Subject: Five-axis robot arm for packing cells

Hello,

We supply handling equipment to builders of packing and palletising machines, who fit it into their own cells. They need a floor-standing five-axis robot arm that picks cases, keeps them level and sets them down. Please design it for 400 a year. Our controller stands in its own cabinet and supplies the servo axes at 200 V.

The arm carries 50 kg, gripper included, and reaches 2,003 mm from the swing axis to the wrist's tilt axis. The load may put 150 Nm on the tilt and 60 Nm on the gripper's turn. The first four axes move at 175°/s and the gripper turns at 720°/s. The swing must cover a full turn, because pallets stand all round. The wrist tilts at least 100° each way, and the gripper turns at least 300° each way. Cases should land within ±0.5 mm of the same spot each time.

Our riser has four M20 threads, 460 mm fore and aft by 450 mm across. The feet must stand on its 620 × 620 mm top, and it carries an arm of up to 650 kg. The tool face is ISO 9409-1-100-6-M8. The halls are dusty and get splashed, so we need IP54.

Air at 5 bar and control signals must get from the base to gripper valves on the arm. Users also add their own gripper lines, in a bundle up to 45 mm across, for packing in front and to the sides. They like to strap on a few more later.

If the control fails at full speed, swing and shoulder must still be caught mechanically. Parts spent in such a hit may be replaced.

Our aim is a works cost of €17,000 an arm, without the controller.

Kind regards,
Purchasing, handling equipment

# The design

**What 50 kg at two metres asks**

The reach splits into 150 mm from swing to shoulder, an 870 mm lower arm and 983 mm from elbow to tilt axis (√(170² + 968²)). That makes 2,003 mm.

A tilt moment of 150 Nm puts the load's centre 150/490 = 0.306 m from the tilt axis. With the arm stretched level and its own mass estimated, the static needs are as below. J1 to J5 are swing, shoulder, elbow, tilt and turn.

| Axis | Static need | Rated | Motor × ratio | Motor at full speed |
|---|---|---|---|---|
| J1 | none | 2,400 Nm | 25 × 132 = 3,300 Nm | 3,850 of 4,000 rpm |
| J2 | 2,600 Nm | 2,850 Nm | 25 × 135 = 3,375 Nm | 3,940 of 4,000 rpm |
| J3 | 1,000 Nm | 1,200 Nm | 12 × 123 = 1,476 Nm | 3,590 of 4,000 rpm |
| J4 | 160 Nm | 260 Nm | 4 × 153 = 612 Nm | 4,450 of 5,000 rpm |
| J5 | 60 Nm | 95 Nm | 4 × 36 = 144 Nm | 4,320 of 5,000 rpm |

The bought reducers are rated at 3,200, 3,100, 1,250, 260 and 100 Nm. J1 has only inertia to move, about 620 kg m² by estimate. Its peak of 4,000 Nm gives 6.5 rad/s², so full speed takes about half a second.

With the arm over a corner of the base, J2's peak of 6,000 Nm pulls 6,000/0.643 = 9.3 kN on one floor bolt, which is easy for M20: in grade 8.8 its proof load is 147 kN.

**Choices that shape the arm**

| Question | Chosen | Alternative, and why it loses |
|---|---|---|
| Holding up the arm | J2's drive alone | A balancer adds parts and cost, and the estimated 2,600 Nm is already within the rating |
| Wrist motors | at the elbow | At the wrist, their 10.6 kg take 10.6 × 9.81 × 0.968 = 101 Nm, half of J3's spare torque, and stand among the cases |
| Lines across J1 and J3 | along the axis, motor beside it | A motor on the axis forces the harness outside, where a full turn winds it round the base |
| J1 end stop | swinging lever | A fixed stop as wide as the lever's tip costs (36 + 28)/204 rad = 18° of the turn |
| Lower arm | ductile iron | Aluminium with the same walls is less than half as stiff, and thicker walls make it dearer |

**Getting the harness past three joints**

J1 and J3 have hollow cycloidal reducers. Fixed tubes of 66 and 48 mm bore lead the harness through, so it only twists there. A slack loop in the base gives the length for a full turn.

J2's motor sits on its axis, sunk in the turret's shoulder. The harness crosses here as a spiral in the lower arm's pocket, which winds and opens like a clock spring.

The red air tube and the valve cable leave at a junction box on the elbow and hang in a loop to the valve block. The user's lines get their own 52 mm conduit outside the arm, and a rail behind the lower arm takes later additions.

**Two shafts down one forearm**

A Ø35 tube drives the tilt, and a Ø14 shaft inside it drives the turn. The shaft runs at 4,320 rpm. On its end bearings alone it spans 0.626 m and whirls at (π/L)² × d/4 × √(E/ρ) = 456 rad/s, or 4,350 rpm, which is only 1% above its running speed. Two needle bearings inside the tube cut the span to 0.412 m and raise this to about 10,000 rpm.

In the wrist, mitre gears turn both drives sideways. Two spur trains of 28:27:63 teeth lead to the tilt axis. One drives a 50:1 strain wave reducer. The other drives a shaft through that reducer, a third mitre pair and a 16:1 planetary reducer behind the flange.

At the forearm's Ø88 neck, 370 Nm on a section of 40,000 mm³ give 9 MPa static, and 23 MPa at J3's peak. Cast A356-T6 bears about 60 MPa in fatigue, which leaves room for the notch at the flange, so stiffness and casting set the walls.

**Catching a runaway**

A steel dog under the turret pushes a lever until it lies against a yoke at ±184°. The yoke's bridge stands on two narrow legs that bend and absorb part of a hit. By estimate J1 then stands near 198°, with the drive braking.

J2 meets polyurethane buffers, Ø70 × 60, 3° beyond each end of its travel.

**Iron up to the elbow, aluminium beyond**

A kilogram at the wrist costs J2 9.81 × 1.853 = 18 Nm. In the base it costs nothing. The cost aim therefore puts iron in base, turret and lower arm, and load-bearing aluminium castings only from the elbow on. It also limits five axes to three motor sizes.

| Pieces | Material | Process | What it asks of the shape |
|---|---|---|---|
| Base | grey iron | sand cast, milled | draft, cored room, 3 mm stock on faces |
| Turret, lower arm | ductile iron | sand cast, milled | the same |
| Elbow casing, forearm, wrist body, tilting housing | A356, in T6 | sand cast, milled; forearm spigots turned | cores clear of all that turns |
| Cable and gear covers | A356 | sand cast, faced | even walls |
| Spur gears | 16MnCr5 | hobbed, case-hardened, ground; flanks honed outside | room for the hob |
| Drive tube, inner shaft | hardened shafting | ends turned; the tube's seats ground | one main diameter |
| Other shafts, harness tubes | C45 | turned | steps that fall from one thickest part |
| Tool flange | 42CrMo4 | turned, drilled | round |
| Wrist cover, tool plate, most hose fittings | 6061 | milled or turned | cut from plate and bar |
| Plates, hood, rack | S235 | laser, bent | one thickness |
| Swing stop plates | S355, 12 mm | laser | flat |

At 400 a year, sand patterns pay back, while die-casting tools of this size would not.

**Keeping grease in and splash out**

O-rings close the pilots, both wrist covers, the connector plate and the bottom plate. A split gland shuts the top of the swing tube. Every motor has a shaft seal, so the grease stays off its brake.

**Building and reaching it**

Pilots centre the reducers and diamond pins clock them. The turret takes its reducer with 14 M16 screws from above and 7 from below, where the shoulder stands over them, and is then lowered onto the base. Elbow, forearm and wrist are built on the bench; the wrist motors, the mitre gears' cartridge and most side gears follow on the arm. Motors, battery cells and most grease ports are reached from outside; J2's grease outlet lies behind the cable plate. Two reamed holes across each joint take a gauge for zeroing.

**Against the brief**

| Target | Verdict |
|---|---|
| 50 kg; 150 and 60 Nm at the wrist | J3 to J5 met by calculation; J2 not shown, as its 9% in hand rests on an estimated arm mass: its moment must be worked out from the model's masses |
| Reach 2,003 mm | met |
| 175 and 720°/s | met by gearing; heating in a real cycle to be tested |
| Full swing; tilt 100°; turn 300° | met: ±180°, ±117°, ±360°; cases stay level until the forearm rises 117 − 90 = 27° above level |
| ±0.5 mm | to be tested; play in J1's spur gears adds 0.2/120/33 × 2,180 = 0.11 mm; the other axes and the reducers' lost motion are still to be added |
| Feet on 620 × 620 mm, M20 at 460 × 450 | met: 550 × 534 mm |
| 650 kg | met: 550 kg |
| Tool face | met on the flange, with the tool plate taken off |
| IP54 | to be tested |
| 200 V supply | met: all five motors |
| 5 bar air and signals to valves | met: 10 mm tube and 24 V cable from base to valve block |
| Lines strapped on later | met: Ø50 rail behind the lower arm |
| 45 mm bundle, front and sides | met in the conduit and in both hangers, with bores of 52 mm; two 26 mm eyes would hold only two thirds of the bundle; a guide across the swing, up to the turret, isn't in the model yet and must be added; free movement to be tested |
| Mechanical catch on swing and shoulder | fitted, but not met while it counts on the drive braking and the arm, leaning forward, can strike the swing stop before its own buffer; stopping travel to be tested |
| €17,000 | not costed, which quotes must settle before release; iron castings, shared motors and no balancer serve it |

Trade-offs I accept, save where a change is named:
- Lifting stretched at full speed takes 2,600 × 3.05 = 7.9 kW from J2's 4.5 kW motor and 1,000 × 3.05 = 3.1 kW from J3's 2.5 kW motor, so only in bursts. Whether that suffices stays open: the buyer must name the cycle, and both motors' mean load be worked out from it.
- Both catches count on the drive braking too, and their parts are replaced after a hit. A failed control may not brake, so the swing stop and J2's buffers must be resized to stop the loaded arm alone, J1 with ½ × 620 × 3.05² = 2.9 kJ, and tested that way.
- J3 to J5 are limited by the controller only.
- The conduit serves the elbow from +82° to about −135°. For work bent over backwards it comes off.
- Tilting drags the flange round, which the controller must correct. The gears ahead of the last reducer leave about 2.4 arcmin of play there, by estimate.
- The lower arm passes the swing stop by only 4 mm at full forward lean. Its buffer stands 3° further on, about 20 mm there, so a runaway arm would strike the swing stop first. J2's forward limit and buffer must come earlier, by an angle to be worked out, which costs some low reach.

The model that follows doesn't yet have the stronger catches, the earlier forward limit or the guide for the user's lines across the swing. All three hold up the arm's release.

design.py (build123d, millimetres) builds the pieces and their assembly, and ends with product, the parts list, where each made piece names the folder of its shop programs. Its other words: bodies: what moves as one, the first standing still; joins: how the copies of a body hold; joints: a tree, each at 0 in the pose drawn; stops: copies that meet at the end of a range; couples: gears, screws, belts and cables; followers: pushed along until they touch; cables: drawn only; order: each copy with the way it comes from, and how far; show: about six seconds of the product at work; stands: false if it is held, hung or bolted down; mounted: what a wall, door or bench holds; yearly: how many are made in a year; spec: the ratings, loads, sizes and flows of such a product; drives: what moves each axis; tools: tool points with their payload; tolerances: datums, sizes and fits that matter, by piece. Part 1 of 5:

FILE: design.py
"""Five-axis packing robot: 50 kg, 2003 mm reach."""

import functools
import math
from typing import NamedTuple

from build123d import *


# ---- Axes. Each link has its own frame: x forward, y to the robot's left, z up.
SHOULDER_X, SHOULDER_Z = 150, 565
ARM_LENGTH = 870
FOREARM_RISE, FOREARM_LENGTH = 170, 968
FLANGE_X = 175
SWIVEL, LEAN, DROOP, SPIN = -17, -19, 56, 0
PITCH = 90 - DROOP

BASE = Rot(0, 0, -90)
TURRET = BASE * Rot(0, 0, SWIVEL)
ARM = TURRET * Pos(SHOULDER_X, 0, SHOULDER_Z) * Rot(0, LEAN, 0)
ELBOW = ARM * Pos(0, 0, ARM_LENGTH) * Rot(0, DROOP - LEAN, 0)
FOREARM = ELBOW * Pos(0, 0, FOREARM_RISE)
WRIST = FOREARM * Pos(FOREARM_LENGTH, 0, 0)
HAND = WRIST * Rot(0, PITCH, 0)
FLANGE = HAND * Rot(SPIN, 0, 0)

# ---- Shop sizes
DRAFT = 1.5
STOCK, SPOT_STOCK, RIDGE = 3, 2, 5.5  # on cast faces, under screw heads, and where the parting crosses a face
LEAD = 0.8  # lead-in chamfer of bores and spigots
PILOT_PLAY = 0.04  # comes off a spigot
BEARING_PRESS = 0.012  # N7
BEARING_PLAY, FLOAT = 0.02, 1.5  # a floating outer ring slides in an H7 bore, and has this room behind it
CORD, GROOVE_DEPTH, GROOVE_WIDTH = 2, 1.6, 2.7  # O-rings are squeezed by a fifth
RUN = 0.05  # running gap inside bought units
THREAD_PITCH = {4: 0.7, 5: 0.8, 6: 1, 8: 1.25, 10: 1.5, 12: 1.75, 16: 2}
TAP_DRILL = {4: 3.3, 5: 4.2, 6: 5, 8: 6.8, 10: 8.5, 12: 10.2, 16: 14}
CLEARANCE = {4: 4.5, 5: 5.5, 6: 6.6, 8: 9, 10: 11, 12: 13.5, 16: 17.5}
HEAD = {4: 7, 5: 8.5, 6: 10, 8: 13, 10: 16, 12: 18, 16: 24}
SINK = {4: 8, 5: 10, 6: 11, 8: 14, 10: 17, 12: 20, 16: 26}
HEX_KEY = {4: 3, 5: 4, 6: 5, 8: 6, 10: 8, 12: 10, 16: 14}
DOWEL_D, DOWEL_LENGTH, DOWEL_DEPTH, DOWEL_LEAD = 8, 16, 9, 0.8
# A pilot centres each face of a reducer, and a diamond pin clocks it. The pin is pressed into the link with its flats toward and away from the axis, so that only its two lands bear
DIAMOND_PRESS, DIAMOND_PLAY, DIAMOND_LAND, DIAMOND_WIDTH, DIAMOND_LENGTH = 0.02, 0.05, 1, 6, 2 * DOWEL_DEPTH
ZERO_D, ZERO_DEPTH = 5, 7  # mastering: at each axis's zero, two reamed holes line up across the joint and take a two-pin gauge
PLUG_SEAT = 20
PX, NX, PY, NY, PZ, NZ = (1, 0, 0), (-1, 0, 0), (0, 1, 0), (0, -1, 0), (0, 0, 1), (0, 0, -1)


class Holes(NamedTuple):
    """Holes that start at spots, on a face that looks along way. A sink rises above that face."""
    spots: list
    way: tuple
    d: float
    depth: float
    kind: str = "through"  # through, blind, tap, tap through, ream, ream through
    sink: tuple = None  # diameter, height


class Motor(NamedTuple):
    """AC servo motor; lengths are from the mounting face."""
    flange: float
    pilot: float
    circle: float
    screw: int
    plate: float
    stator: float
    brake: float
    cap: float
    cap_d: float
    shaft: float
    shaft_end: float
    end_screw: int
    plug: float


class Reducer(NamedTuple):
    """Reducer with its own main bearings; lengths are back from the output face."""
    case: tuple  # steps of diameter, from, to
    out_d: float
    out_length: float
    spigot: tuple  # diameter, height
    rings: tuple  # main bearings: from, to
    ring_d: tuple  # bore, outside
    input_d: float
    input_neck: float
    input_from: float
    bore: float
    case_holes: Holes
    out_taps: Holes
    case_pin: Holes
    out_pin: Holes


class CentreGear(NamedTuple):
    """Hollow gear on the input of a hollow reducer; lengths are from the face that lies on that input."""
    module: float
    teeth: int
    face: float
    bore: float
    recess: tuple  # diameter, depth
    collar: float
    journal_from: float
    bearing: str
    circle: float
    screw: int


class AxisTube(NamedTuple):
    """Tube that leads the harness through a hollow reducer; lengths are from the seat of its flange."""
    d: float
    bore: float
    end: float
    flange: float
    flange_thick: float
    pilot: float
    pilot_length: float
    circle: float
    screw: int


class Pinion(NamedTuple):
    module: float
    teeth: int
    face: float
    length: float
    hub: float
    motor: Motor
    recess: float


class Wheel(NamedTuple):
    """Spur gear with a hub, and a collar that bears on a bearing's inner ring."""
    teeth: int
    face: float
    bore: float
    hub: float
    hub_length: float
    collar: float
    collar_length: float
    collar_on_hub: bool


class Mitre(NamedTuple):
    """Ground Zerol mitre gear, bought as a matched pair; lengths are from the apex."""
    module: float
    teeth: int
    face: float
    bore: float
    front: float
    back: float
    hub: float
    collar: float
    screw_at: float
    collar_length: float = 1


class Clamp(NamedTuple):
    """Split harness clamp with a rubber insert; it lies on z = 0."""
    bore: float
    corners: list
    height: float
    spots: list
    upright: bool  # the harness passes along z; else along x


def across_x(x, y=0, z=0, way=1):
    return Plane((x, y, z), x_dir=PZ, z_dir=(way, 0, 0))


def across_y(y, x=0, z=0, way=1):
    return Plane((x, y, z), x_dir=PX, z_dir=(0, way, 0))


def across_z(z, x=0, y=0, way=1):
    return Plane((x, y, z), x_dir=PX, z_dir=(0, 0, way))


def polar(r, angle):
    return r * math.cos(math.radians(angle)), r * math.sin(math.radians(angle))


def evenly(count, first=0):
    return [first + 360 * k / count for k in range(count)]


def ring(plane, circle, angles):
    return [tuple(plane.from_local_coords(polar(circle / 2, a))) for a in angles]


def laid(plane, spots):
    return [tuple(plane.from_local_coords(spot)) for spot in spots]


def clear(spots, way, thread, grip, rise=0):
    """Clearance holes under screw heads, counterbored or spot-faced by rise."""
    return Holes(spots, way, CLEARANCE[thread], grip, "through", (SINK[thread], rise) if rise else None)


def tapped(spots, way, thread, depth, kind="tap"):
    return Holes(spots, way, thread, depth, kind)


def pin_hole(plane, circle, angle):
    return Holes(ring(plane, circle, [angle]), tuple(plane.z_dir), DOWEL_D, DOWEL_DEPTH, "ream")


def facing(holes, plane):
    """The same holes in the piece that lies against their face; plane is where the first piece stands on it."""
    return holes._replace(spots=laid(plane, holes.spots), way=tuple(plane.origin - plane.from_local_coords(holes.way)))


def radial(plane, r, angle, *hole):
    """A hole in the rim of something round."""
    return Holes(ring(plane, 2 * r, [angle]), tuple(plane.from_local_coords(polar(1, angle)) - plane.origin), *hole)


def zero_hole(plane, r, angle):
    return radial(plane, r, angle, ZERO_D, ZERO_DEPTH, "ream")


def box_corners(x0, x1, y0, y1, r=0):
    return [(x0, y0, r), (x1, y0, r), (x1, y1, r), (x0, y1, r)]


def mirrored(half):
    """A closed outline from its half on the +y side, given from +x to -x."""
    return half + [(c[0], -c[1], *c[2:]) for c in reversed(half)]


def grown(corners, by):
    """A counter-clockwise outline of (x, y, radius), moved outward."""
    out = []
    for before, (x, y, r), after in zip(corners[-1:] + corners, corners, corners[1:] + corners[:1]):
        a, b = (Vector(x, y) - Vector(*before[:2])).normalized(), (Vector(*after[:2]) - Vector(x, y)).normalized()
        shift = Vector(a.Y + b.Y, -a.X - b.X) * (by / (1 + a.dot(b)))
        out.append((x + shift.X, y + shift.Y, max(r + math.copysign(1, a.cross(b).Z) * by, 0) if r else 0))
    return out


# ---- Bought units: motors, reducers, bearings, keys
SHAFT_SHOULDER, PILOT_LENGTH = 8, 7
MAIN_MOTOR = Motor(174, 114.3, 200, 12, 20, 160, 188, 224, 96, 32, 49, 8, 26)
ELBOW_MOTOR = Motor(130, 110, 145, 8, 14, 170, 200, 234, 90, 24, 49, 8, 24)
WRIST_MOTOR = Motor(90, 80, 100, 6, 10, 115, 143, 175, 80, 16, 40, 6, 16)
# DIN 6885 keys, by shaft: width, height, depth in the shaft. The hollow shafts of 30 and 35 take a smaller key than solid ones would.
KEYS = {12: (4, 4, 2.5), 15: (5, 5, 3), 16: (5, 5, 3), 24: (8, 7, 4), 30: (5, 5, 3), 32: (10, 8, 5), 35: (6, 6, 3.5)}
KEY_LENGTH = {12: 14, 15: 18, 30: 12}
BEARINGS = {"6901": (12, 24, 6), "6802": (15, 24, 5), "6002": (15, 32, 9), "6003": (17, 35, 10), "6906": (30, 47, 9), "6006": (30, 55, 13),
            "6814": (70, 90, 10), "6818": (90, 115, 13)}  # all run in the grease of their gears
J1_TUBE_SEAL, J3_TUBE_SEAL, SHAFT_SEAL, BONDED_SEAL = (75, 100, 10), (55, 72, 8), (34, 44, 8), (8.7, 13, 1)
SEAL_LEAD = (3.5, 1)  # length and rise of the cone that leads a lip onto its land
NEEDLE, NEEDLE_PRESS, NEEDLE_LEAD = (14, 20, 16), 0.015, 0.1  # drawn cup bearing HK 1416-2RS; its seat is so much smaller, and the way to that seat so much wider
INNER_SEAL, INNER_SEAL_SEAT = (14, 21, 3), 4  # sealing ring G 14x21x3
# Retaining ring DIN 472 47 x 1.75, as it sits in its groove
CIRCLIP_THICK, CIRCLIP_GROOVE_D, CIRCLIP_GROOVE_WIDTH = 1.75, 49.5, 1.9
CIRCLIP_BACK, CIRCLIP_TIP, CIRCLIP_LUG, CIRCLIP_EYE, CIRCLIP_GAP = 4.4, 2.4, 6.4, 2.5, 12
SET_SCREW, SET_SCREW_LENGTH = 5, 6

J1_CASE_CIRCLE, J1_OUT_CIRCLE = 328, 200
J2_CASE_CIRCLE, J2_OUT_CIRCLE = 300, 180
J3_CASE_CIRCLE, J3_OUT_CIRCLE = 207, 122
J4_CASE_CIRCLE, J4_OUT_CIRCLE = 171, 130
J5_CASE_CIRCLE, J5_OUT_CIRCLE = 122, 80
# 21 screws hold the turret: from above, and from below where the shoulder stands over them. The pinion takes the place of three.
J1_CASE_ANGLES, J1_UNDER_ANGLES = [*range(15, 166, 15), 225, 240, 255], range(270, 361, 15)
J2_CASE_ANGLES, J3_CASE_ANGLES, J4_CASE_ANGLES, J5_CASE_ANGLES = evenly(16, 11.25), evenly(12, 15), evenly(12, 15), evenly(8, 22.5)
MAIN_OUT_ANGLES, J3_OUT_ANGLES, J5_OUT_ANGLES = evenly(12, 15), evenly(15), evenly(12, 15)
J4_OUT_ANGLES = [side * a for a in (70, 90, 110, 160) for side in (1, -1)]
J1_REDUCER = Reducer(((360, 6, 64), (296, 64, 79)), 262, 68, (130, 6), ((25, 39), (48, 62)), (250, 286), 140, 140, 40, 80,
                     tapped(ring(across_z(-64, way=-1), J1_CASE_CIRCLE, J1_CASE_ANGLES), NZ, 16, 36), tapped(ring(Plane.XY, J1_OUT_CIRCLE, MAIN_OUT_ANGLES), PZ, 16, 36),
                     pin_hole(across_z(-64, way=-1), J1_CASE_CIRCLE, 37.5), pin_hole(Plane.XY, J1_OUT_CIRCLE, 0))
J2_REDUCER = Reducer(((250, 7, 59), (330, 59, 95), (270, 95, 103)), 222, 97, (130, 6), ((18, 34), (74, 90)), (210, 240), 90, 82, 22, 12,
                     clear(ring(across_z(-72), J2_CASE_CIRCLE, J2_CASE_ANGLES), PZ, 12, 23, 13), tapped(ring(Plane.XY, J2_OUT_CIRCLE, MAIN_OUT_ANGLES), PZ, 16, 36),
                     pin_hole(across_z(-95, way=-1), J2_CASE_CIRCLE, 180), pin_hole(Plane.XY, J2_OUT_CIRCLE, 180))
J3_REDUCER = Reducer(((230, 8, 32), (184, 32, 46), (176, 46, 85)), 150, 79, (80, 6), ((27, 39), (61, 73)), (140, 166), 104, 104, 40, 60,
                     clear(ring(across_z(-19), J3_CASE_CIRCLE, J3_CASE_ANGLES), PZ, 10, 13, 11), tapped(ring(Plane.XY, J3_OUT_CIRCLE, J3_OUT_ANGLES), PZ, 12, 28),
                     pin_hole(across_z(-32, way=-1), J3_CASE_CIRCLE, 0), pin_hole(Plane.XY, 95, 12))
J4_INPUT_BORE = 20  # the output's bore is wider, so that a mandrel passes it and backs the input while its bearing is pressed in
J4_REDUCER = Reducer(((186, 3, 14), (156, 14, 46)), 144, 41, (46, 10), ((22, 38),), (120, 150), 50, 50, 12, 26,
                     clear(ring(across_z(-9.5), J4_CASE_CIRCLE, J4_CASE_ANGLES), PZ, 6, 4.5, 6.5), tapped(ring(Plane.XY, J4_OUT_CIRCLE, J4_OUT_ANGLES), PZ, 8, 19),
                     pin_hole(across_z(-14, way=-1), J4_CASE_CIRCLE, 0), pin_hole(Plane.XY, J4_OUT_CIRCLE, 45))
J5_REDUCER = Reducer(((140, 1, 35), (66, 35, 80)), 96, 21, (50, 4), ((12, 19),), (90, 106), 20, 20, 10, 0,
                     clear(ring(across_z(-8), J5_CASE_CIRCLE, J5_CASE_ANGLES), PZ, 6, 27, 7), tapped(ring(Plane.XY, J5_OUT_CIRCLE, J5_OUT_ANGLES), PZ, 6, 16),
                     pin_hole(across_z(-35, way=-1), J5_CASE_CIRCLE, 90), pin_hole(Plane.XY, J5_OUT_CIRCLE, 180))
J1_RATIO, J2_RATIO, J3_RATIO, J4_RATIO, J5_RATIO = 33, 135, 41, 50, 16
J1_UNDER_HOLES = clear([(x, -y, z) for x, y, z in ring(across_z(-23), J1_CASE_CIRCLE, J1_UNDER_ANGLES)], PZ, 16, 41, 17)
# Old grease leaves J1 and J3 through the case, on the far side of the gearing from the nipple.
J1_OUTLET = radial(across_z(-18, way=-1), 179, 127.5, 12, 47, "tap through", (PLUG_SEAT, 1))
J3_OUTLET = radial(across_z(-20), 114, 90, 12, 38, "tap through", (PLUG_SEAT, 1))
ZERO_ANGLES = {1: -7.5, 2: 0, 3: -90, 4: -90, 5: 180}
MORE_CASE_HOLES = {1: [J1_UNDER_HOLES, J1_OUTLET, zero_hole(across_z(-34, way=-1), 180, ZERO_ANGLES[1])], 2: [zero_hole(across_z(-71), 165, ZERO_ANGLES[2])],
                   3: [J3_OUTLET, zero_hole(across_z(-20), 115, ZERO_ANGLES[3])], 4: [], 5: [zero_hole(across_z(-10), 70, ZERO_ANGLES[5])]}

# ---- Base
FOOT_FRONT, FOOT_REAR, FOOT_SIDE, FOOT_TOP = 295, -255, 267, 36
BASE_PARTING, BASE_DRAFT, BASE_WALL, BASE_TOP, BASE_CEILING = 4, 2, 13, 178, 160
BASE_SEAT, BASE_UNDERSIDE, BASE_SEAT_R = 208, 180, 153
BASE_PLAN = mirrored([(255, 180, 22), (185, 180, 30), (185, 245, 22), (-145, 245, 22), (-145, 180, 30), (-235, 180, 22)])
BASE_DOME = [(0, 170), (228, 170), (228, 177), (162, 199, 12), (BASE_SEAT_R - 2, BASE_SEAT + STOCK), (0, BASE_SEAT + STOCK)]
BASE_VAULT = [(0, 150), (205, 150), (205, 159), (140, BASE_UNDERSIDE - STOCK), (35, BASE_UNDERSIDE - STOCK), (33, 245), (0, 245)]
FEET = [[(x0, y * 160, 8), (x1, y * 160, 14), (x1, y * FOOT_SIDE, 40), (x0, y * FOOT_SIDE, 14)] for x0, x1 in ((172, FOOT_FRONT), (-132, FOOT_REAR)) for y in (1, -1)]
FLOOR_HOLES = Holes([(x, y, 34) for x in (250, -210) for y in (225, -225)], PZ, 24, 34, "through", (46, 2))  # M20 floor bolts, 460 x 450
POST_TOP, POST_R = 214, 28
POSTS = [(x, y) for x in (218, -198) for y in (142, -142)]
EYE_TAPS = tapped([(x, y, POST_TOP) for x, y in POSTS], PZ, 16, 38)  # for lifting eyes; the rear pair then carries the swing stop
# Swing stop: a dog under the turret pushes a lever ahead of it until the lever lies against its yoke, so that J1 stops 4 degrees past 180 either way
SWING_THICK, SWING_PIVOT, SWING_LENGTH, SWING_BOSS_R, SWING_TIP_R, SWING_ANGLE = 12, -316, 114, 16, 14, 24
SWING_SPACER, SWING_PLAY = (8.4, 16, 12.5), 0.4
# The bridge stands on two tapered legs. A hit at speed bends them along the dog's path, and the stop is then replaced. Dog and lower arm pass inside and outside of it
BRIDGE_INNER_R, BRIDGE_OUTER_R, BRIDGE_FRONT, BRIDGE_ROOT, BRIDGE_TONGUE, BRIDGE_LEG_Y = 228, 360, -176, -300, 86, POSTS[0][1]
BRIDGE_LEG = [(BRIDGE_ROOT, 16, 18), (-236, 8, 16), (-214, 22, 12)]  # root, waist and eye: x, half width, blend
BRIDGE = mirrored([(-220, 48, 0), (-254, BRIDGE_TONGUE, 20), (BRIDGE_ROOT, BRIDGE_TONGUE, 18), *[(x, BRIDGE_LEG_Y - half, r) for x, half, r in BRIDGE_LEG],
                   (BRIDGE_FRONT, BRIDGE_LEG_Y - BRIDGE_LEG[2][1], 0), (BRIDGE_FRONT, BRIDGE_LEG_Y + BRIDGE_LEG[2][1], 20),
                   *[(x, BRIDGE_LEG_Y + half, r) for x, half, r in reversed(BRIDGE_LEG)], (-BRIDGE_OUTER_R - 10, BRIDGE_LEG_Y + BRIDGE_LEG[0][1], 0)])
BRIDGE_HOLES = clear([(x, y, SWING_THICK) for x, y in POSTS if x < 0], PZ, 16, SWING_THICK)
PIVOT_TAP = tapped([(SWING_PIVOT, 0, SWING_THICK)], PZ, 8, SWING_THICK, "tap through")
SWING_FLANK = SWING_ANGLE - math.degrees(math.asin((SWING_BOSS_R - SWING_TIP_R) / SWING_LENGTH))
YOKE_JAW = Vector(SWING_PIVOT, 0) + polar(SWING_BOSS_R, 90 + SWING_FLANK) + polar(110, SWING_FLANK)  # where the lever's flank lies against the yoke
YOKE = mirrored([(SWING_PIVOT - 18, 11.5, 8), (YOKE_JAW.X, YOKE_JAW.Y, 0), (-240, 78, 20), (-296, 78, 20), (SWING_PIVOT - 29, 36, 20)])
ZERO_BOSS, ZERO_BOSS_R, ZERO_BOSS_TOP = 202, 15, 212
BASE_ZERO = zero_hole(across_z(ZERO_BOSS_TOP - 8), ZERO_BOSS + ZERO_BOSS_R - 0.7, ZERO_ANGLES[1])
J1_PLANE = across_z(BASE_SEAT, way=-1)
BASE_PIN = facing(J1_REDUCER.out_pin, J1_PLANE)
RIB_X, RIB_WIDTH, RIB_SIDE, RIB_TOP = (128, -88), 64, 264, 168
FORK_TAPS = [tapped([(x, y * (RIB_SIDE - (z - BASE_PARTING) * math.tan(math.radians(BASE_DRAFT))), z) for x in RIB_X for z in (65, 135)], (0, y, 0), 12, 22) for y in (1, -1)]
PANEL_X, PANEL_Z, PANEL_PAD, WINDOW = -241, 84, (154, 160), (252, 92)
PANEL = Plane((PANEL_X, 0, PANEL_Z), x_dir=NY, z_dir=NX)
PANEL_SIZE, PANEL_THICK = (300, 140), 6
PANEL_SPOTS = [(x, y) for x in (-141, 0, 141) for y in (-61, 61)]
PANEL_TAPS = tapped(laid(PANEL, PANEL_SPOTS), NX, 6, 14)
# The wiring space is shut all round: a bottom plate, the connector plate, each fitting on that plate and the turret's gland lie on seals
PANEL_GROOVE = box_corners(-131, 131, -51.5, 51.5, 12)
LEDGE_Z, BOTTOM_SEAT, BOTTOM_OPENING = (11, 30), across_z(14, 10, way=-1), 410
BOTTOM_D, BOTTOM_THICK, BOTTOM_GROOVE, BOTTOM_CIRCLE = 450, 3, 420, 438
BOTTOM_HOLES = clear(ring(across_z(BOTTOM_THICK), BOTTOM_CIRCLE, evenly(12, 15)), PZ, 5, BOTTOM_THICK)
BOTTOM_TAPS = tapped(ring(BOTTOM_SEAT, BOTTOM_CIRCLE, evenly(12, 15)), NZ, 5, 12)
BASE_HOLES = clear(ring(across_z(BASE_UNDERSIDE), J1_OUT_CIRCLE, MAIN_OUT_ANGLES), NZ, 16, BASE_SEAT - BASE_UNDERSIDE, STOCK)
J1_TUBE = AxisTube(75, 66, 161, 110, 8, 76, 20, 95, 6)
J1_TUBE_TAPS = tapped(ring(across_z(BASE_UNDERSIDE), J1_TUBE.circle, evenly(4, 45)), NZ, J1_TUBE.screw, 16)
BASE_CLAMP = Clamp(44, box_corners(-15, 15, -43, 43, 4), 66, [(0, -33), (0, 33)], False)
BASE_CLAMP_SEAT = across_z(BASE_CEILING, 10, 160, -1)
BASE_CLAMP_TAPS = tapped(laid(BASE_CLAMP_SEAT, BASE_CLAMP.spots), NZ, 6, 17.5)
SOCKET_X, SOCKET_CUT, SOCKET_SPOTS = (-92, -32), (36, 74), [(x, y) for x in (-16, 16) for y in (-46, 46)]
BATTERY_X, BATTERY_CUT, BATTERY_SPOTS = 80, 76, [(x, y) for x in (-46, 46) for y in (-46, 46)]
CELL_D, CELL_LENGTH, CELL_SPOTS = 33, 61.5, [(x, y) for x in (-17.5, 17.5) for y in (-17.5, 17.5)]  # IEC LR20
BATTERY_FLANGE, LID_THICK, LID_SPOTS = 6, 5, [(-46, 0), (46, 0)]
SOCKET_GROOVE, BATTERY_GROOVE, BATTERY_LID_GROOVE = box_corners(-21, 21, -40, 40, 5), box_corners(-41, 41, -41, 41, 5), box_corners(-37.5, 37.5, -37.5, 37.5, 14)
AIR_SPOT, AIR_HOLE, UNION_SEAL, EARTH_SPOT = (12, 25), 14, (14.7, 21, 1.5), (12, -25)
PANEL_FACE = across_z(PANEL_THICK)
PANEL_HOLES = clear(laid(PANEL_FACE, PANEL_SPOTS), PZ, 6, PANEL_THICK)
SOCKET_TAPS = tapped(laid(PANEL_FACE, [(x + u, v) for x in SOCKET_X for u, v in SOCKET_SPOTS]), PZ, 4, PANEL_THICK, "tap through")
BATTERY_TAPS = tapped(laid(PANEL_FACE, [(BATTERY_X + u, v) for u, v in BATTERY_SPOTS]), PZ, 4, PANEL_THICK, "tap through")
EARTH_TAP = tapped(laid(PANEL_FACE, [EARTH_SPOT]), PZ, 6, PANEL_THICK, "tap through")
LID_TAPS = tapped(laid(across_z(BATTERY_FLANGE), LID_SPOTS), PZ, 4, BATTERY_FLANGE, "tap through")

# ---- Turret
TURRET_SEAT, TURRET_LAND_R, J1_PILOT_DEPTH, DECK = 272, 180, 16, 352
TURRET_DRUM = [(0, 260), (175, 260), (181, 276), (200, 277, 4), (200, 294, 6), (187, 298, 4), (185, 338, 10), (66, 345), (61, 349), (0, 351.5)]
TURRET_ROOM = [(0, 222), (145, 228), (145, 324, 8), (78, 324), (72, 316), (46, 316), (46, 334), (40, 334), (40, 347), (44, 351), (44, 388), (0, 390)]
J1_GEAR, GEAR_Z = CentreGear(2.5, 96, 22, 80, (100, 5), 97, 26, "6818", 122, 8), 290
GEAR_BEARING_Z = GEAR_Z + J1_GEAR.journal_from
J1_SEAL_Z = GEAR_BEARING_Z + BEARINGS[J1_GEAR.bearing][2] + FLOAT
J1_PINION = Pinion(J1_GEAR.module, 24, 24, 55, 50, MAIN_MOTOR, 41)
J2_PINION = Pinion(2.5, 24, 30, 90, 50, MAIN_MOTOR, 41)
J1_MOTOR_ANGLE = 196
J1_MOTOR_X, J1_MOTOR_Y = polar(J1_GEAR.module * (J1_GEAR.teeth + J1_PINION.teeth) / 2, J1_MOTOR_ANGLE)
J1_MOTOR_SEAT = Plane((J1_MOTOR_X, J1_MOTOR_Y, DECK), x_dir=NY, z_dir=NZ)
PINION_ROOM = [(0, 285), (38, 285, 4), (38, 330), (53, 330), (53, 346), (0, 346)]
LUG, LUG_RIGHT, LUG_LEFT = box_corners(-242, -50, 277, 360, 8), 138, 56
SIDE_PAD, SIDE_PAD_Y = box_corners(-118, -14, 277, 350, 14), 203
STOP_PAD, STOP_PAD_RIGHT, STOP_PAD_LEFT, STOP_SEAT, STOP_Y, STOP_Z = box_corners(110, 195, 299, 379, 6), 14, 66, 190, 28, 339
STOP_PAD_BEVEL = [(44, 381), (68, 321), (68, 381)]  # y and z; the arm passes over it
BUFFER_D, BUFFER_LENGTH, BUFFER_STUD = 70, 60, (10, 14)  # each takes 1.4 kJ over half its length, which is 7.5 degrees of J2
DOG_SEAT, DOG_D, DOG_LENGTH, DOG_SCREW = across_z(TURRET_SEAT, 204, way=-1), 36, 51, 16  # it works the swing stop
DOG_COLLAR = (44, 31)  # diameter and length; it widens the dog's seat, and keeps the lever from riding up in a hit
DOG_LUG, DOG_LUG_HALF = [(170, TURRET_SEAT - STOCK - 1, 4), (229, TURRET_SEAT - STOCK - 1, 4), (229, 288, 4), (206, 300, 8), (170, 300, 4)], 38  # the arm's stop lug passes over its slope
DOG_TAP = tapped([tuple(DOG_SEAT.origin)], NZ, DOG_SCREW, 29, "tap through")
DRUM_PAD, DRUM_PAD_Y, DRUM_PAD_SKIN = box_corners(56, 154, 302, 333, 6), 100, [(0, 298), (192, 298), (190, 338), (0, 338)]
CUP = [(0, -STOCK), (176, -STOCK), (178, 0), (177, 52, 20), (146, 98, 40), (137, 152, 6), (0, 152)]
CUP_ROOM = [(0, -50), (52, -50), (54, 39), (122, 39, 3), (123, 150), (120, 205), (0, 205)]
PEDESTAL, PEDESTAL_DEPTH = [(56, 318, 12), (174, 304, 12), (298, 478, 20), (45, 450, 12)], 66
J2_MOTOR_Y, J2_OUT_Y, J2_SEAT_D, J2_RECESS = -36, 95, 238, 9
SHOULDER = across_y(0, SHOULDER_X, SHOULDER_Z)
J2_MOTOR_SEAT = Plane((SHOULDER_X, J2_MOTOR_Y, SHOULDER_Z), x_dir=NX, z_dir=PY)
TURRET_BOLT_SEAT = 324
TURRET_HOLES = clear(ring(across_z(TURRET_BOLT_SEAT), J1_CASE_CIRCLE, J1_CASE_ANGLES), PZ, 16, TURRET_BOLT_SEAT - TURRET_SEAT, STOP_PAD[2][1] + 1 - TURRET_BOLT_SEAT)
TURRET_TAPS = tapped(ring(across_z(TURRET_SEAT), J1_CASE_CIRCLE, J1_UNDER_ANGLES), NZ, 16, 36)
TURRET_PINS = facing(J1_REDUCER.case_pin, J1_PLANE), facing(J2_REDUCER.case_pin, SHOULDER.offset(J2_OUT_Y))
J1_MOTOR_TAPS = tapped(ring(J1_MOTOR_SEAT, MAIN_MOTOR.circle, evenly(4, 45)), PZ, 12, 22)
J2_MOTOR_TAPS = tapped(ring(J2_MOTOR_SEAT, MAIN_MOTOR.circle, evenly(4, 45)), NY, 12, 22)
J2_CASE_TAPS = tapped(ring(SHOULDER, J2_CASE_CIRCLE, J2_CASE_ANGLES), PY, 12, 29)
GUIDE_PLATE_SPOTS = [(-94, 306), (-52, 316), (-90, 332)]
SIDE_TAPS = tapped([(x, SIDE_PAD_Y, z) for x, z in GUIDE_PLATE_SPOTS], PY, 8, 20)
STOP_TAP = tapped([(STOP_SEAT, STOP_Y, STOP_Z)], PX, BUFFER_STUD[0], 21)
BUFFER_SEAT_D, FRONT_SEAT_RISE, REAR_SEAT_RISE = BUFFER_D + 4, 30, 6
REAR_STOP_AT, REAR_STOP_LENGTH, STOP_STUD = (-70, 111, 345), 35, 20  # a post that carries the rear buffer of J2
REAR_STOP_TAP = tapped([REAR_STOP_AT], PZ, BUFFER_STUD[0], 16)
# The turret's clamp is a gland, which shuts the top of the J1 tube: each line has a hole of its own in the rubber insert
J1_CLAMP, GLAND_SPIGOT, GLAND_O_RING = Clamp(44, box_corners(-46, 46, -46, 72, 14), 16, [(-15, 62), (15, 62)], True), (84, 9), -5.5
MAIN_LEADS, MAIN_SLOTS = (12, 6, 7), [(7, -13.3), (17.5, 1), (16.5, -7)]  # power, brake and encoder of J2; those of J1 lie opposite
ARM_LEADS, ARM_SLOT, ARM_RING = (10, 9, 10, 9, 10, 8), 7, 10  # round a ring: power of J3 and J4, encoders, power of J5, air, tool cable
GLAND_HOLES = [(d, side * u, v) for d, (u, v) in zip(MAIN_LEADS, MAIN_SLOTS) for side in (1, -1)] + [(d, u, v + ARM_SLOT) for d, (u, v, _) in zip(ARM_LEADS, ring(Plane.XY, 2 * ARM_RING, evenly(6)))]
J1_CLAMP_PAD, J1_CLAMP_PAD_Y = box_corners(-26, 26, 338, DECK + 4, 3), 78
J1_CLAMP_TAPS = tapped(laid(across_z(DECK), J1_CLAMP.spots), PZ, 6, 17.5)
J1_INLET = Holes([(35, 112, 340)], PZ, 8, 16, "tap through", (14, 6))
J1_VENT = Holes([(75, 95, 340)], PZ, 12, 16, "tap through", (PLUG_SEAT, 6))
J2_INLET = tapped([(SHOULDER_X, J2_MOTOR_Y, SHOULDER_Z + 104)], NY, 8, -J2_MOTOR_Y - J2_RECESS, "tap through")

# ---- Cable cover on the turret's left side
COVER = [(186, 552, 50), (172, 652, 50), (87, 655, 70), (-79, 473, 200), (-122, 385, 70), (-116, 282, 24), (-42, 296, 40), (62, 425, 200)]
COVER_RIM, COVER_RIM_THICK, COVER_HEIGHT, COVER_WALL, GUIDE_PLATE_THICK = 16, 6, 48, 5, 6
COVER_SEAT = Plane.XZ.offset(-SIDE_PAD_Y - GUIDE_PLATE_THICK)  # the plate lies behind it, the cover before it
COVER_SPOTS = [((a[0] + b[0]) / 2, (a[1] + b[1]) / 2) for a, b in zip(grown(COVER, 9)[2:6], grown(COVER, 9)[3:7])]  # in the rim, on the far side
COVER_FACE_SPOTS, COVER_BOSS = [(150, 622), (150, 540), (55, 445)], [(0, -COVER_HEIGHT), (9.5, -COVER_HEIGHT), (8, STOCK), (0, STOCK)]
COVER_HOLES = clear(laid(across_z(-COVER_RIM_THICK), COVER_SPOTS), NZ, 6, COVER_RIM_THICK, SPOT_STOCK)
COVER_FACE_HOLES = clear(laid(across_z(4 - COVER_HEIGHT), COVER_FACE_SPOTS), NZ, 6, COVER_HEIGHT - 4, 4)
P_CLIP_BORE, P_CLIP_BAND, P_CLIP_WIDTH, P_CLIP_REACH = 30, 1.5, 20, 25
P_CLIP_HEIGHT = P_CLIP_BORE / 2 + 2 * P_CLIP_BAND
ANCHOR_SEAT = Plane((100, SIDE_PAD_Y, 490), x_dir=PZ, z_dir=NY)  # the P-clip at which the J2 loop starts, on the plate's inner face
COVER_TAPS = tapped(laid(Plane.XY, COVER_SPOTS + COVER_FACE_SPOTS + [(ANCHOR_SEAT.origin.X, ANCHOR_SEAT.origin.Z + P_CLIP_REACH)]), NZ, 6, GUIDE_PLATE_THICK, "tap through")
GUIDE_PLATE_HOLES = clear(laid(Plane.XY, GUIDE_PLATE_SPOTS), NZ, 8, GUIDE_PLATE_THICK)
HOLDER_TAB, LOWER_HOLDER = box_corners(-188, -100, 256, 352, 8), (-186, 304)  # it passes over the swing stop
LOWER_HOLDER_HOLES = clear(laid(across_z(GUIDE_PLATE_THICK), [(LOWER_HOLDER[0] + 22, LOWER_HOLDER[1] + s * 39) for s in (1, -1)]), PZ, 6, GUIDE_PLATE_THICK)
GROMMET_D, GROMMET_SPOTS = 64, [(-33, 388), (54, ANCHOR_SEAT.origin.Z)]  # the harness enters the cover, and leaves it for the J2 loop
GROMMET_HOLES = Holes(laid(Plane.XY, GROMMET_SPOTS), NZ, GROMMET_D, GUIDE_PLATE_THICK)

# ---- Lower arm: rows of height, half width, inner face, outer face
ARM_PARTING = 150
ARM_ROWS = [(60, 146, 48, 158), (150, 128, 52, 176), (240, 112, 68, 188), (330, 104, 90, 197), (420, 100, 108, 204),
            (510, 98, 121, 209), (600, 96, 129, 213), (690, 94, 133, 215), (780, 90, 135, 216), (870, 84, 137, 216)]
ARM_ROOM_ROWS = [(90, 84, 126, 160), (150, 108, 108, 166), (240, 102, 79, 178), (330, 94, 100, 187), (420, 90, 118, 194),
                 (510, 88, 131, 199), (600, 86, 139, 203), (690, 84, 143, 205), (760, 76, 152, 206), (830, 56, 160, 207)]
LOWER_HUB = [(0, 42), (158, 42, 6), (162, ARM_PARTING), (160, 166, 9), (0, 166)]
LOWER_FLOOR, LOWER_SEAT_D, POCKET_RIB = 122, 250, (48, 16, 137)
LOWER_POCKET = [(0, LOWER_FLOOR + STOCK), (128, LOWER_FLOOR + STOCK, 8), (134, 164), (132, 235), (0, 235)]
LOWER_SKIRT = [(0, 0), (129, 0), (131, 44), (129, J2_OUT_Y - STOCK, 3), (0, J2_OUT_Y - STOCK)]
J3_OUT_Y, UPPER_FLOOR, UPPER_RIM = 132, 156, 222
UPPER_HUB = [(0, J3_OUT_Y - STOCK), (99, J3_OUT_Y - STOCK), (101, ARM_PARTING), (98.5, UPPER_RIM + STOCK), (0, UPPER_RIM + STOCK)]
UPPER_POCKET = [(0, UPPER_FLOOR + STOCK), (77, UPPER_FLOOR + STOCK, 5), (80, 214), (78, 275), (0, 275)]
LOWER_HOLES = clear(ring(across_y(LOWER_FLOOR), J2_OUT_CIRCLE, MAIN_OUT_ANGLES), PY, 16, LOWER_FLOOR - J2_OUT_Y, STOCK)
UPPER_HOLES = clear(ring(across_y(UPPER_FLOOR, 0, ARM_LENGTH), J3_OUT_CIRCLE, J3_OUT_ANGLES), PY, 12, UPPER_FLOOR - J3_OUT_Y, STOCK)
J2_OUTLET = Holes([(-30, LOWER_FLOOR, -30)], PY, 12, 21, "tap through", (PLUG_SEAT, STOCK))
J2_PLANE, J3_PLANE = across_y(J2_OUT_Y), across_y(J3_OUT_Y, 0, ARM_LENGTH)
ARM_PINS = facing(J2_REDUCER.out_pin, J2_PLANE), facing(J3_REDUCER.out_pin, J3_PLANE)
ARM_ZEROS = zero_hole(across_y(54), 159, ZERO_ANGLES[2]), zero_hole(across_y(142, 0, ARM_LENGTH), 101, ZERO_ANGLES[3])
# The buffers stand 3 degrees beyond J2's range. The stop lug is drawn as it stands on the turret when its drafted face meets the front one
J2_RANGE, J2_OVERRUN = (-90, 135), 3
STOP_LUG_X, STOP_LUG_ROWS = STOP_SEAT + BUFFER_LENGTH, [(104, -1, 92, 35), (14, 0.8, 24, 31)]  # y, draft of the face, thickness, half width
# The harness ends its J2 loop in a P-clip on a boss in the shoulder pocket
ARM_CLAMP_SEAT, ARM_CLAMP_BOSS = Plane((32, 136, 58), x_dir=Vector(NX).rotate(Axis.Y, -15), z_dir=PY), box_corners(-8, 36, -10, 10, 6)
ARM_CLAMP_TAP = tapped(laid(ARM_CLAMP_SEAT, [(P_CLIP_REACH, 0)]), PY, 6, 15)
J3_TUBE = AxisTube(55, 48, 169, 84, 6, 56, 16, 71, 5)
J3_TUBE_SEAT = across_y(UPPER_FLOOR, 0, ARM_LENGTH, -1)
J3_TUBE_TAPS = tapped(ring(J3_TUBE_SEAT, J3_TUBE.circle, evenly(4, 45)), PY, J3_TUBE.screw, 13)
BAR_PAD, BAR_PAD_Y, BAR_SPOTS = box_corners(44, 114, 142, 186, 10), 195, [(98, 168), (62, 160)]
BAR_TAPS = tapped([(x, BAR_PAD_Y, z) for x, z in BAR_SPOTS], PY, 8, 18)
CLAMP_AT, CLAMP_TILT, CLAMP_STATIONS, CLAMP_SPAN, CLAMP_HEIGHT = (-118, 184, 830), 3, (-45, 45), 66, 66  # DIN 3015-1, group 6
CLAMP_PAD = (75, 11)  # outward and inward from the parting
CLAMP_SEAT = Plane(CLAMP_AT, x_dir=Vector(PZ).rotate(Axis.Y, -CLAMP_TILT), z_dir=Vector(NX).rotate(Axis.Y, -CLAMP_TILT))
CLAMP_TAPS = tapped(laid(CLAMP_SEAT, [(x, s * CLAMP_SPAN / 2) for x in CLAMP_STATIONS for s in (1, -1)]), tuple(CLAMP_SEAT.z_dir), 6, 17)
GUIDE_CIRCLE, GUIDE_ANGLES = 179, (-45, 65, 120)
RIM_TAPS = tapped(ring(Plane.XZ.offset(-UPPER_RIM).shift_origin((0, UPPER_RIM, ARM_LENGTH)), GUIDE_CIRCLE, GUIDE_ANGLES), PY, 6, 15)

# ---- Elbow casing, in the elbow's frame
J3_CASE_Y, J3_MOTOR_Y, J3_MOTOR_PAD_R = 100, -15, 90
ELBOW_DRUM = [(0, J3_MOTOR_Y - STOCK), (J3_MOTOR_PAD_R - 2, J3_MOTOR_Y - STOCK), (J3_MOTOR_PAD_R, -11), (117, -9, 4), (119, 0), (116, J3_CASE_Y + STOCK), (0, J3_CASE_Y + STOCK)]
DRUM_ROOM = [(0, -60), (28, -60), (30, 11), (88, 11, 8), (89.5, 46), (89.5, 100), (87, 150), (0, 150)]
J3_BODY_ROOM = (181, 56)  # cut clear of the core, round the body of the reducer
# The J3 motor stands beside its axis, so that the harness can pass through the reducer and only twists as the elbow turns
J3_GEAR, J3_GEAR_Y = CentreGear(2, 72, 20, 60, (72, 4), 76, 29, "6814", 90, 6), 41
J3_PINION = Pinion(J3_GEAR.module, 24, 24, 50, 40, ELBOW_MOTOR, 32)
J3_MOTOR_Z = -J3_GEAR.module * (J3_GEAR.teeth + J3_PINION.teeth) / 2
J3_SEAL_Y = J3_GEAR_Y - J3_GEAR.journal_from - BEARINGS[J3_GEAR.bearing][2] - FLOAT
J3_LUG, J3_LUG_LEFT = box_corners(-70, 70, J3_MOTOR_Z - 70, J3_MOTOR_Z + 36, 16), 12
J3_PINION_BOSS, J3_PINION_ROOM = [(0, 0), (43, 0), (41, 62, 8), (0, 62)], [(0, -7), (31, -7), (31, 52, 4), (0, 52)]
GEARBOX_REAR, GEARBOX_FRONT, GEARBOX_SIDE, GEARBOX_TOP, GEARBOX_BOTTOM = 110, 215, 114, 256, 120
GEARBOX_SECTION = [(GEARBOX_SIDE + STOCK, GEARBOX_BOTTOM, 4), (GEARBOX_SIDE + STOCK, 220, 4), (56, GEARBOX_TOP + STOCK + 1.5, 10), (0, GEARBOX_TOP + STOCK + 3),
                   (-56, GEARBOX_TOP + STOCK + 1.5, 10), (-GEARBOX_SIDE, 221, 10), (-GEARBOX_SIDE, GEARBOX_BOTTOM, 8), (0, GEARBOX_BOTTOM - 3)]
GEAR_ROOM_X, GEAR_ROOM_SIZE = (127, 192), (212, 84)  # its raw walls stand 5 or more from all that turns
WHEEL_ROOM = [(0, 122), (20, 122), (22, GEAR_ROOM_X[0]), (46, GEAR_ROOM_X[0]), (46, GEAR_ROOM_X[1]), (0, GEAR_ROOM_X[1])]  # round the wheels, and behind the shaft's end
KNEE, KNEE_LEFT, KNEE_RIGHT, KNEE_WALL = [(212, 28, 20), (212, 137, 4), (40, 113, 4), (50, -104, 4)], 86, 78, 11
CHIN = [(212, 28, 20), (212, 130, 4), (100, 130, 4), (100, -63, 16)]
CHIN_ROOM = [(201, 33, 10), (201, 70, 6), (124, 70, 6), (124, -30, 6)]
KNEE_ROOM = [(184, 50, 6), (184, 108, 8), (88, 108, 8), (88, 64, 8), (124, 30, 6)]
ROOT_BOSS_R, ROOT_PILOT, ROOT_CIRCLE, ROOT_ANGLES = 86, 90, 150, evenly(10, 18)
WRIST_MODULE = 2
PITCH_WHEEL, SPIN_WHEEL = Wheel(38, 16, 30, 46, 13, 34, 1, True), Wheel(33, 16, 12, 28, 10, 14.5, 5, False)
SPIN_PINION = Pinion(WRIST_MODULE, 33, 18, 38, 32, WRIST_MOTOR, 24)
PITCH_PINION = Pinion(WRIST_MODULE, 28, 18, 60, 32, WRIST_MOTOR, 24)
WRIST_MOTOR_Y = WRIST_MODULE * (SPIN_WHEEL.teeth + SPIN_PINION.teeth) / 2
PITCH_MOTOR_SEAT = Plane((GEARBOX_REAR, WRIST_MOTOR_Y, FOREARM_RISE), x_dir=PZ, z_dir=PX)  # plugs on top
SPIN_MOTOR_SEAT = Plane((GEARBOX_REAR, -WRIST_MOTOR_Y, FOREARM_RISE), x_dir=NY, z_dir=PX)  # plugs on the outer side
J3_MOTOR_SEAT = across_y(J3_MOTOR_Y, 0, J3_MOTOR_Z)
ROOT = across_x(GEARBOX_FRONT, 0, FOREARM_RISE)
J3_CASE_TAPS = tapped(ring(across_y(J3_CASE_Y), J3_CASE_CIRCLE, J3_CASE_ANGLES), PY, 10, 28)
J3_MOTOR_TAPS = tapped(ring(J3_MOTOR_SEAT, ELBOW_MOTOR.circle, evenly(4, 45)), NY, 8, 20.5)
WRIST_MOTOR_TAPS = tapped([p for seat in (PITCH_MOTOR_SEAT, SPIN_MOTOR_SEAT) for p in ring(seat, WRIST_MOTOR.circle, evenly(4, 45))], NX, 6, 13.5)
ROOT_TAPS = tapped(ring(ROOT, ROOT_CIRCLE, ROOT_ANGLES), PX, 8, 19)
ROOT_DOWEL = Holes(ring(ROOT, ROOT_CIRCLE, [180]), PX, DOWEL_D, 10, "ream")
ELBOW_PIN = facing(J3_REDUCER.case_pin, across_y(J3_OUT_Y))
J3_INLET = tapped([(0, J3_MOTOR_Y, 68)], NY, 8, 26, "tap through")
J3_CLAMP = Clamp(30, box_corners(-62, 62, -22, 22, 8), 16, [(-52, 0), (52, 0)], True)
J3_CLAMP_SEAT = across_y(J3_MOTOR_Y, way=-1)
J3_CLAMP_TAPS = tapped(laid(J3_CLAMP_SEAT, J3_CLAMP.spots), NY, 6, 17.5)

JUNCTION_SEAT, JUNCTION_SIZE = across_y(-120, 162, FOREARM_RISE, -1), (92, 90, 40)
JUNCTION_PAD, JUNCTION_SPOTS = box_corners(120, 204, 134, 206, 8), [(x, y) for x in (-32, 32) for y in (-26, 26)]
JUNCTION_TAPS = tapped(laid(JUNCTION_SEAT, JUNCTION_SPOTS), NY, 5, 13)
GEARBOX_INLET = tapped([(GEARBOX_FRONT, -95, FOREARM_RISE)], PX, 8, 24, "tap through")
GEARBOX_OUTLET = tapped([(GEARBOX_FRONT, 94, FOREARM_RISE)], PX, 12, 24, "tap through")
HOOD_SPOTS = [(135, 140), (135, 200), (192, 140), (192, 200)]
HOOD_TAPS = tapped([(x, GEARBOX_SIDE, z) for x, z in HOOD_SPOTS], PY, 5, 13)
RACK_SPOTS = [(x, y) for x in (140, 174) for y in (-36, 36)]
RACK_TAPS = tapped([(x, y, GEARBOX_TOP) for x, y in RACK_SPOTS], PZ, 6, 17)

# ---- Forearm, about its own axis
ROOT_FLANGE, NECK_FLANGE = (GEARBOX_FRONT, 233), (747, 767)
FOREARM_ENDS, NECK_PILOT, NECK_CIRCLE, NECK_ANGLES = (191, 777), 72, 108, evenly(8, 22.5)
FOREARM_SKIN = [(0, 186), (48, 188), (48.5, 210), (84, 212), (84, 235), (66, 237), (66, 300, 200), (62, 612, 60), (44, 692, 40), (44, 743), (64, 745), (64, 770), (39, 771.5), (39, 780), (0, 782)]
FOREARM_ROOM = [(0, 140), (20, 141), (20, 232), (57, 252, 10), (58, 300), (54, 606, 50), (35, 688, 30), (35, 730, 6), (20, 744), (20, 826), (0, 827)]
FOREARM_RIB, RIB_THICK = [(590, 40), (738, 40), (738, 47), (700, 55), (612, 62.5), (590, 61)], 14
TUBE_ROOM, TUBE_ROOM_DEPTHS = 41, (44, 36)  # both necks are cut clear of the core, round the drive tube
HEAD_GROOVE = 8  # the flanges' backs are faced for the screw heads
ROOT_GROOVE_R, NECK_GROOVE_R = 67, 46
FOREARM_BOSS_X, FOREARM_BOSS_TOP = 612, 70
FOREARM_TAP = tapped([(FOREARM_BOSS_X, 0, FOREARM_BOSS_TOP)], PZ, 8, 13)
ROOT_HOLES = clear(ring(across_x(ROOT_FLANGE[1]), ROOT_CIRCLE, ROOT_ANGLES), PX, 8, ROOT_FLANGE[1] - ROOT_FLANGE[0])
NECK_HOLES = clear(ring(across_x(NECK_FLANGE[0]), NECK_CIRCLE, NECK_ANGLES), NX, 8, NECK_FLANGE[1] - NECK_FLANGE[0])
FOREARM_DOWELS = [Holes(ring(across_x(ROOT_FLANGE[0]), ROOT_CIRCLE, [180]), NX, DOWEL_D, 10, "ream"), Holes(ring(across_x(NECK_FLANGE[1]), NECK_CIRCLE, [180]), PX, DOWEL_D, 10, "ream")]

# ---- Wrist drives: tube for pitch, shaft inside it for spin
# Mitre pairs turn both drives to the right side, where two trains of spur gears lead to the pitch axis. These run in the wrist's own bath of grease.
OUTER_MITRE = Mitre(2, 28, 9, 30, 23, 51.5, 44, 34, 42, 2.5)  # its collar reaches through the forearm's retaining ring
INNER_MITRE = Mitre(1.5, 24, 7, 12, 14, 31, 22, 15, 0)
HAND_MITRE = Mitre(2, 25, 10, 15, 19, 44, 34, 22, 36)
SHIM = 0.5  # behind each mitre gear, picked to set its mesh
OUTER_SEAT, INNER_SEAT, HAND_SEAT = (g.back + SHIM for g in (OUTER_MITRE, INNER_MITRE, HAND_MITRE))
SMALL_TEETH, IDLER_TEETH, LARGE_TEETH, SIDE_FACE = 28, 27, 63, 12
SMALL_PITCH_WHEEL, SMALL_SPIN_WHEEL = Wheel(SMALL_TEETH, SIDE_FACE, 30, 44, 8, 37, 1, True), Wheel(SMALL_TEETH, SIDE_FACE, 12, 28, 9, 14.5, 2, False)
LARGE_PITCH_WHEEL, LARGE_SPIN_WHEEL = Wheel(LARGE_TEETH, SIDE_FACE, 35, 54, 8, 46, 1, True), Wheel(LARGE_TEETH, SIDE_FACE, 15, 34, 9, 17.8, 2, False)
IDLER_SPAN = WRIST_MODULE * (LARGE_TEETH + IDLER_TEETH) / 2
SIDE_SPAN = IDLER_SPAN + WRIST_MODULE * (IDLER_TEETH + SMALL_TEETH) / 2
CROSS_X = FOREARM_LENGTH - SIDE_SPAN
# Tube and shaft are sold hardened, straightened and ground. Two needle bearings shorten the shaft's span, and a seal at each end keeps the grease of elbow and wrist apart.
TUBE_REAR, TUBE_FRONT, DRIVE_TUBE_D, DRIVE_TUBE_BORE, SEAL_LAND = 160, CROSS_X - INNER_SEAT, 35, 19, 18
SHAFT_REAR, SHAFT_FRONT, INNER_SHAFT_D, NEEDLE_DEPTH = 129, CROSS_X - INNER_MITRE.front - 0.5, NEEDLE[0], 118
PITCH_WHEEL_X, SPIN_WHEEL_X = 161, 155
PITCH_TRAIN, SPIN_TRAIN, CROSS_END, SPIN_END = 102, 117, 115, 138  # right of the centre plane
CROSS_TUBE_BORE = 20
CARTRIDGE_D, CARTRIDGE_FLANGE, CARTRIDGE_BORE, CARTRIDGE_CIRCLE, CROSS_COLLAR = 64, (85, 5), 48, 75, (36, 2)
IDLER_LIP, IDLER_COLLAR, IDLER_SPIGOT, IDLER_WASHER = (31, 1), 22, (14, 5), (8.4, 22, 3)
SPACER_D = 20

# ---- Wrist body, about the pitch axis
NECK_FACE = NECK_FLANGE[1] - FOREARM_LENGTH
WRIST_NECK = [(0, -211), (64, -211), (64, -175, 3), (54, -173, 3), (57, -107, 16), (0, -102)]
WRIST_ROOM = [(0, -250), (33, -249), (33, -112, 6), (0, -112)]
WRIST_RING_R, WRIST_NOSE, J4_CASE_Y, WRIST_SIDE, J4_SEAT_D, J4_OUT_Y = 100, (NECK_FACE + 1, 46, 9), -54, -88, 188, -40  # the side stands out beside the neck, to house its gears
WRIST_WEB, WRIST_FLANGE_Y = (40, WRIST_RING_R), -68  # inside its flange the side is slimmer, so that the hand swings past it
CROSS = across_y(WRIST_SIDE, -SIDE_SPAN, 0, -1)
CROSS_DEPTH = 74
NECK_TAPS = tapped(ring(across_x(NECK_FACE), NECK_CIRCLE, NECK_ANGLES), NX, 8, 20)
NECK_DOWEL = Holes(ring(across_x(NECK_FACE), NECK_CIRCLE, [180]), NX, DOWEL_D, 10, "ream")
J4_CASE_TAPS = tapped(ring(across_y(J4_CASE_Y), J4_CASE_CIRCLE, J4_CASE_ANGLES), PY, 6, 16)
J4_PLANE = across_y(J4_OUT_Y)
WRIST_PIN, WRIST_ZERO = facing(J4_REDUCER.case_pin, J4_PLANE), zero_hole(across_y(-64), WRIST_RING_R, ZERO_ANGLES[4])
CARTRIDGE_TAPS = tapped(ring(CROSS, CARTRIDGE_CIRCLE, evenly(4, 45)), NY, 5, 14)
CARTRIDGE_HOLES = clear(ring(across_z(CARTRIDGE_FLANGE[1] - WRIST_SIDE), CARTRIDGE_CIRCLE, evenly(4, 45)), PZ, 5, CARTRIDGE_FLANGE[1])
IDLER_SEAT = across_y(WRIST_SIDE, -IDLER_SPAN, 0, -1)
IDLER_TAP = tapped(laid(IDLER_SEAT.offset(-IDLER_SPIGOT[1] - 0.5), [(0, 0)]), NY, 8, 21)
GEAR_COVER_SPOTS = [(x, s * z) for x, z in ((-190, 37), (-100, 67.5), (0, 91), (79, 45.5)) for s in (1, -1)]
GEAR_COVER_TAPS = tapped([(x, WRIST_SIDE, z) for x, z in GEAR_COVER_SPOTS], NY, 6, 15.5)
GEAR_COVER_RIM, GEAR_COVER_DOME, GEAR_COVER_WALL, GEAR_COVER_HEIGHT, GEAR_COVER_ROOF, GEAR_COVER_GROOVE = 8, (49.5, 76.5), 5.5, 62, 5, (48, 82)
CARTRIDGE_ROOM = (90, 12)  # cut clear of the core, round the cartridge's flange and screws
GEAR_COVER_HOLES = clear(laid(across_z(GEAR_COVER_RIM), GEAR_COVER_SPOTS), PZ, 6, GEAR_COVER_RIM, SPOT_STOCK)
PORT_BOSS = 4  # inside the roof, for the threads of the grease ports
GEAR_COVER_INLET = Holes([(-115, 20, GEAR_COVER_HEIGHT - 1)], PZ, 8, GEAR_COVER_ROOF + PORT_BOSS - 1, "tap through", (14, 1))
GEAR_COVER_OUTLET = Holes([(45, 0, GEAR_COVER_HEIGHT - 1)], PZ, 12, GEAR_COVER_ROOF + PORT_BOSS - 1, "tap through", (PLUG_SEAT, 1))
NECK_INLET = Holes([(-SIDE_SPAN, 0, -53)], NZ, 8, 21, "tap through", (14, 4))
NECK_OUTLET = Holes([(-SIDE_SPAN, 0, 52)], PZ, 12, 21, "tap through", (PLUG_SEAT, 5))

# ---- Tilting housing and flange: x points to the tool
HAND_FACE, HAND_FOOT, HAND_HALF, HAND_BOLT_SEAT = 88, 120, 52, -29
HAND_DISC = [(0, -50), (84, -50), (84, -26, 4), (0, -23)]
HAND_FOOT_SKIN = [(0, 98), (50, 103), (70, 108, 3), (70, HAND_FOOT + 10), (0, HAND_FOOT + 10)]
HAND_SIDE = mirrored([(114, HAND_HALF, 0), (-66, HAND_HALF, 26), (-96, 10, 14)])
HAND_PLAN = [(-84, -38, 6), (112, -38, 0), (112, 68, 0), (90, HAND_FACE + 4.5, 0), (-93, HAND_FACE + 4.5, 0), (-93, 30, 20)]
HAND_ROOM = (-71, 76, 33, -28)  # ends, half width, floor
J5_BORE_DEPTH = 48
HAND_HOLES = clear(ring(across_y(HAND_BOLT_SEAT), J4_OUT_CIRCLE, J4_OUT_ANGLES), PY, 8, HAND_BOLT_SEAT - J4_OUT_Y, 6)
J5_CASE_TAPS = tapped(ring(across_x(HAND_FOOT), J5_CASE_CIRCLE, J5_CASE_ANGLES), PX, 6, 18)
LID_OUTLINE, LID_HEIGHT = mirrored([(89, HAND_HALF - 1, 20), (-65, HAND_HALF - 1, 26), (-93, 10, 14)]), 13
HAND_LID_SPOTS = [(-81, 0)] + [(x, s * 42.5) for x in (-54, 8, 70) for s in (1, -1)]
HAND_LID_TAPS = tapped([(x, HAND_FACE, z) for x, z in HAND_LID_SPOTS], PY, 6, 16)
HAND_LID_HOLES = clear(laid(across_z(LID_HEIGHT - 4), HAND_LID_SPOTS), PZ, 6, LID_HEIGHT - 4, 4)
LID_DOWEL_SPOTS = [(-23, 44), (39, -44)]
HAND_DOWELS = Holes([(x, HAND_FACE, -z) for x, z in LID_DOWEL_SPOTS], PY, DOWEL_D, 10, "ream")
LID_DOWELS = Holes(laid(Plane.XY, LID_DOWEL_SPOTS), NZ, DOWEL_D, 10, "ream")
LID_GROOVE, LID_GROOVE_WIDTH = grown(box_corners(*HAND_ROOM[:2], -HAND_ROOM[2], HAND_ROOM[2], 14), 3.5), 2.5
HAND_INLET = tapped([(-35, 45, -HAND_HALF)], NZ, 8, 19, "tap through")
HAND_OUTLET = Holes([(45, 45, 1 - HAND_HALF)], NZ, 12, 18, "tap through", (PLUG_SEAT, 1))
FLANGE_D, FLANGE_THICK, FLANGE_RECESS, FLANGE_CIRCLE = 125, 20, (63, 6), 100  # ISO 9409-1-100-6-M8
J5_OUT_X = FLANGE_X - FLANGE_THICK
HAND_PINS, HAND_ZERO = (facing(J4_REDUCER.out_pin, J4_PLANE), facing(J5_REDUCER.case_pin, across_x(J5_OUT_X))), zero_hole(across_y(-33), HAND_DISC[1][0], ZERO_ANGLES[4])
FLANGE_TAPS = tapped(ring(across_z(FLANGE_THICK), FLANGE_CIRCLE, evenly(6, 30)), PZ, 8, FLANGE_THICK, "tap through")
FLANGE_DOWEL = Holes(ring(across_z(FLANGE_THICK), FLANGE_CIRCLE, [0]), PZ, DOWEL_D, 10, "ream")
FLANGE_HOLES = clear(ring(across_z(FLANGE_THICK - 7), J5_OUT_CIRCLE, J5_OUT_ANGLES), PZ, 6, FLANGE_THICK - 7, 7)
FLANGE_PIN, FLANGE_ZERO = facing(J5_REDUCER.out_pin, Plane.XY), zero_hole(across_z(FLANGE_THICK / 2), FLANGE_D / 2, ZERO_ANGLES[5])
TOOL_PLATE, TOOL_THICK, TOOL_SPIGOT = box_corners(-95, 95, -70, 70, 6), 14, 5
TOOL_HOLES = clear(ring(across_z(TOOL_THICK - 8.5), FLANGE_CIRCLE, evenly(6, 30)), PZ, 8, TOOL_THICK - 8.5, 8.5)
TOOL_DOWEL = Holes(ring(Plane.XY, FLANGE_CIRCLE, [0]), NZ, DOWEL_D, TOOL_THICK, "ream through")
TOOL_CORNER_HOLES = Holes([(x, y, TOOL_THICK) for x in (-83, 83) for y in (-58, 58)], PZ, 11, TOOL_THICK)
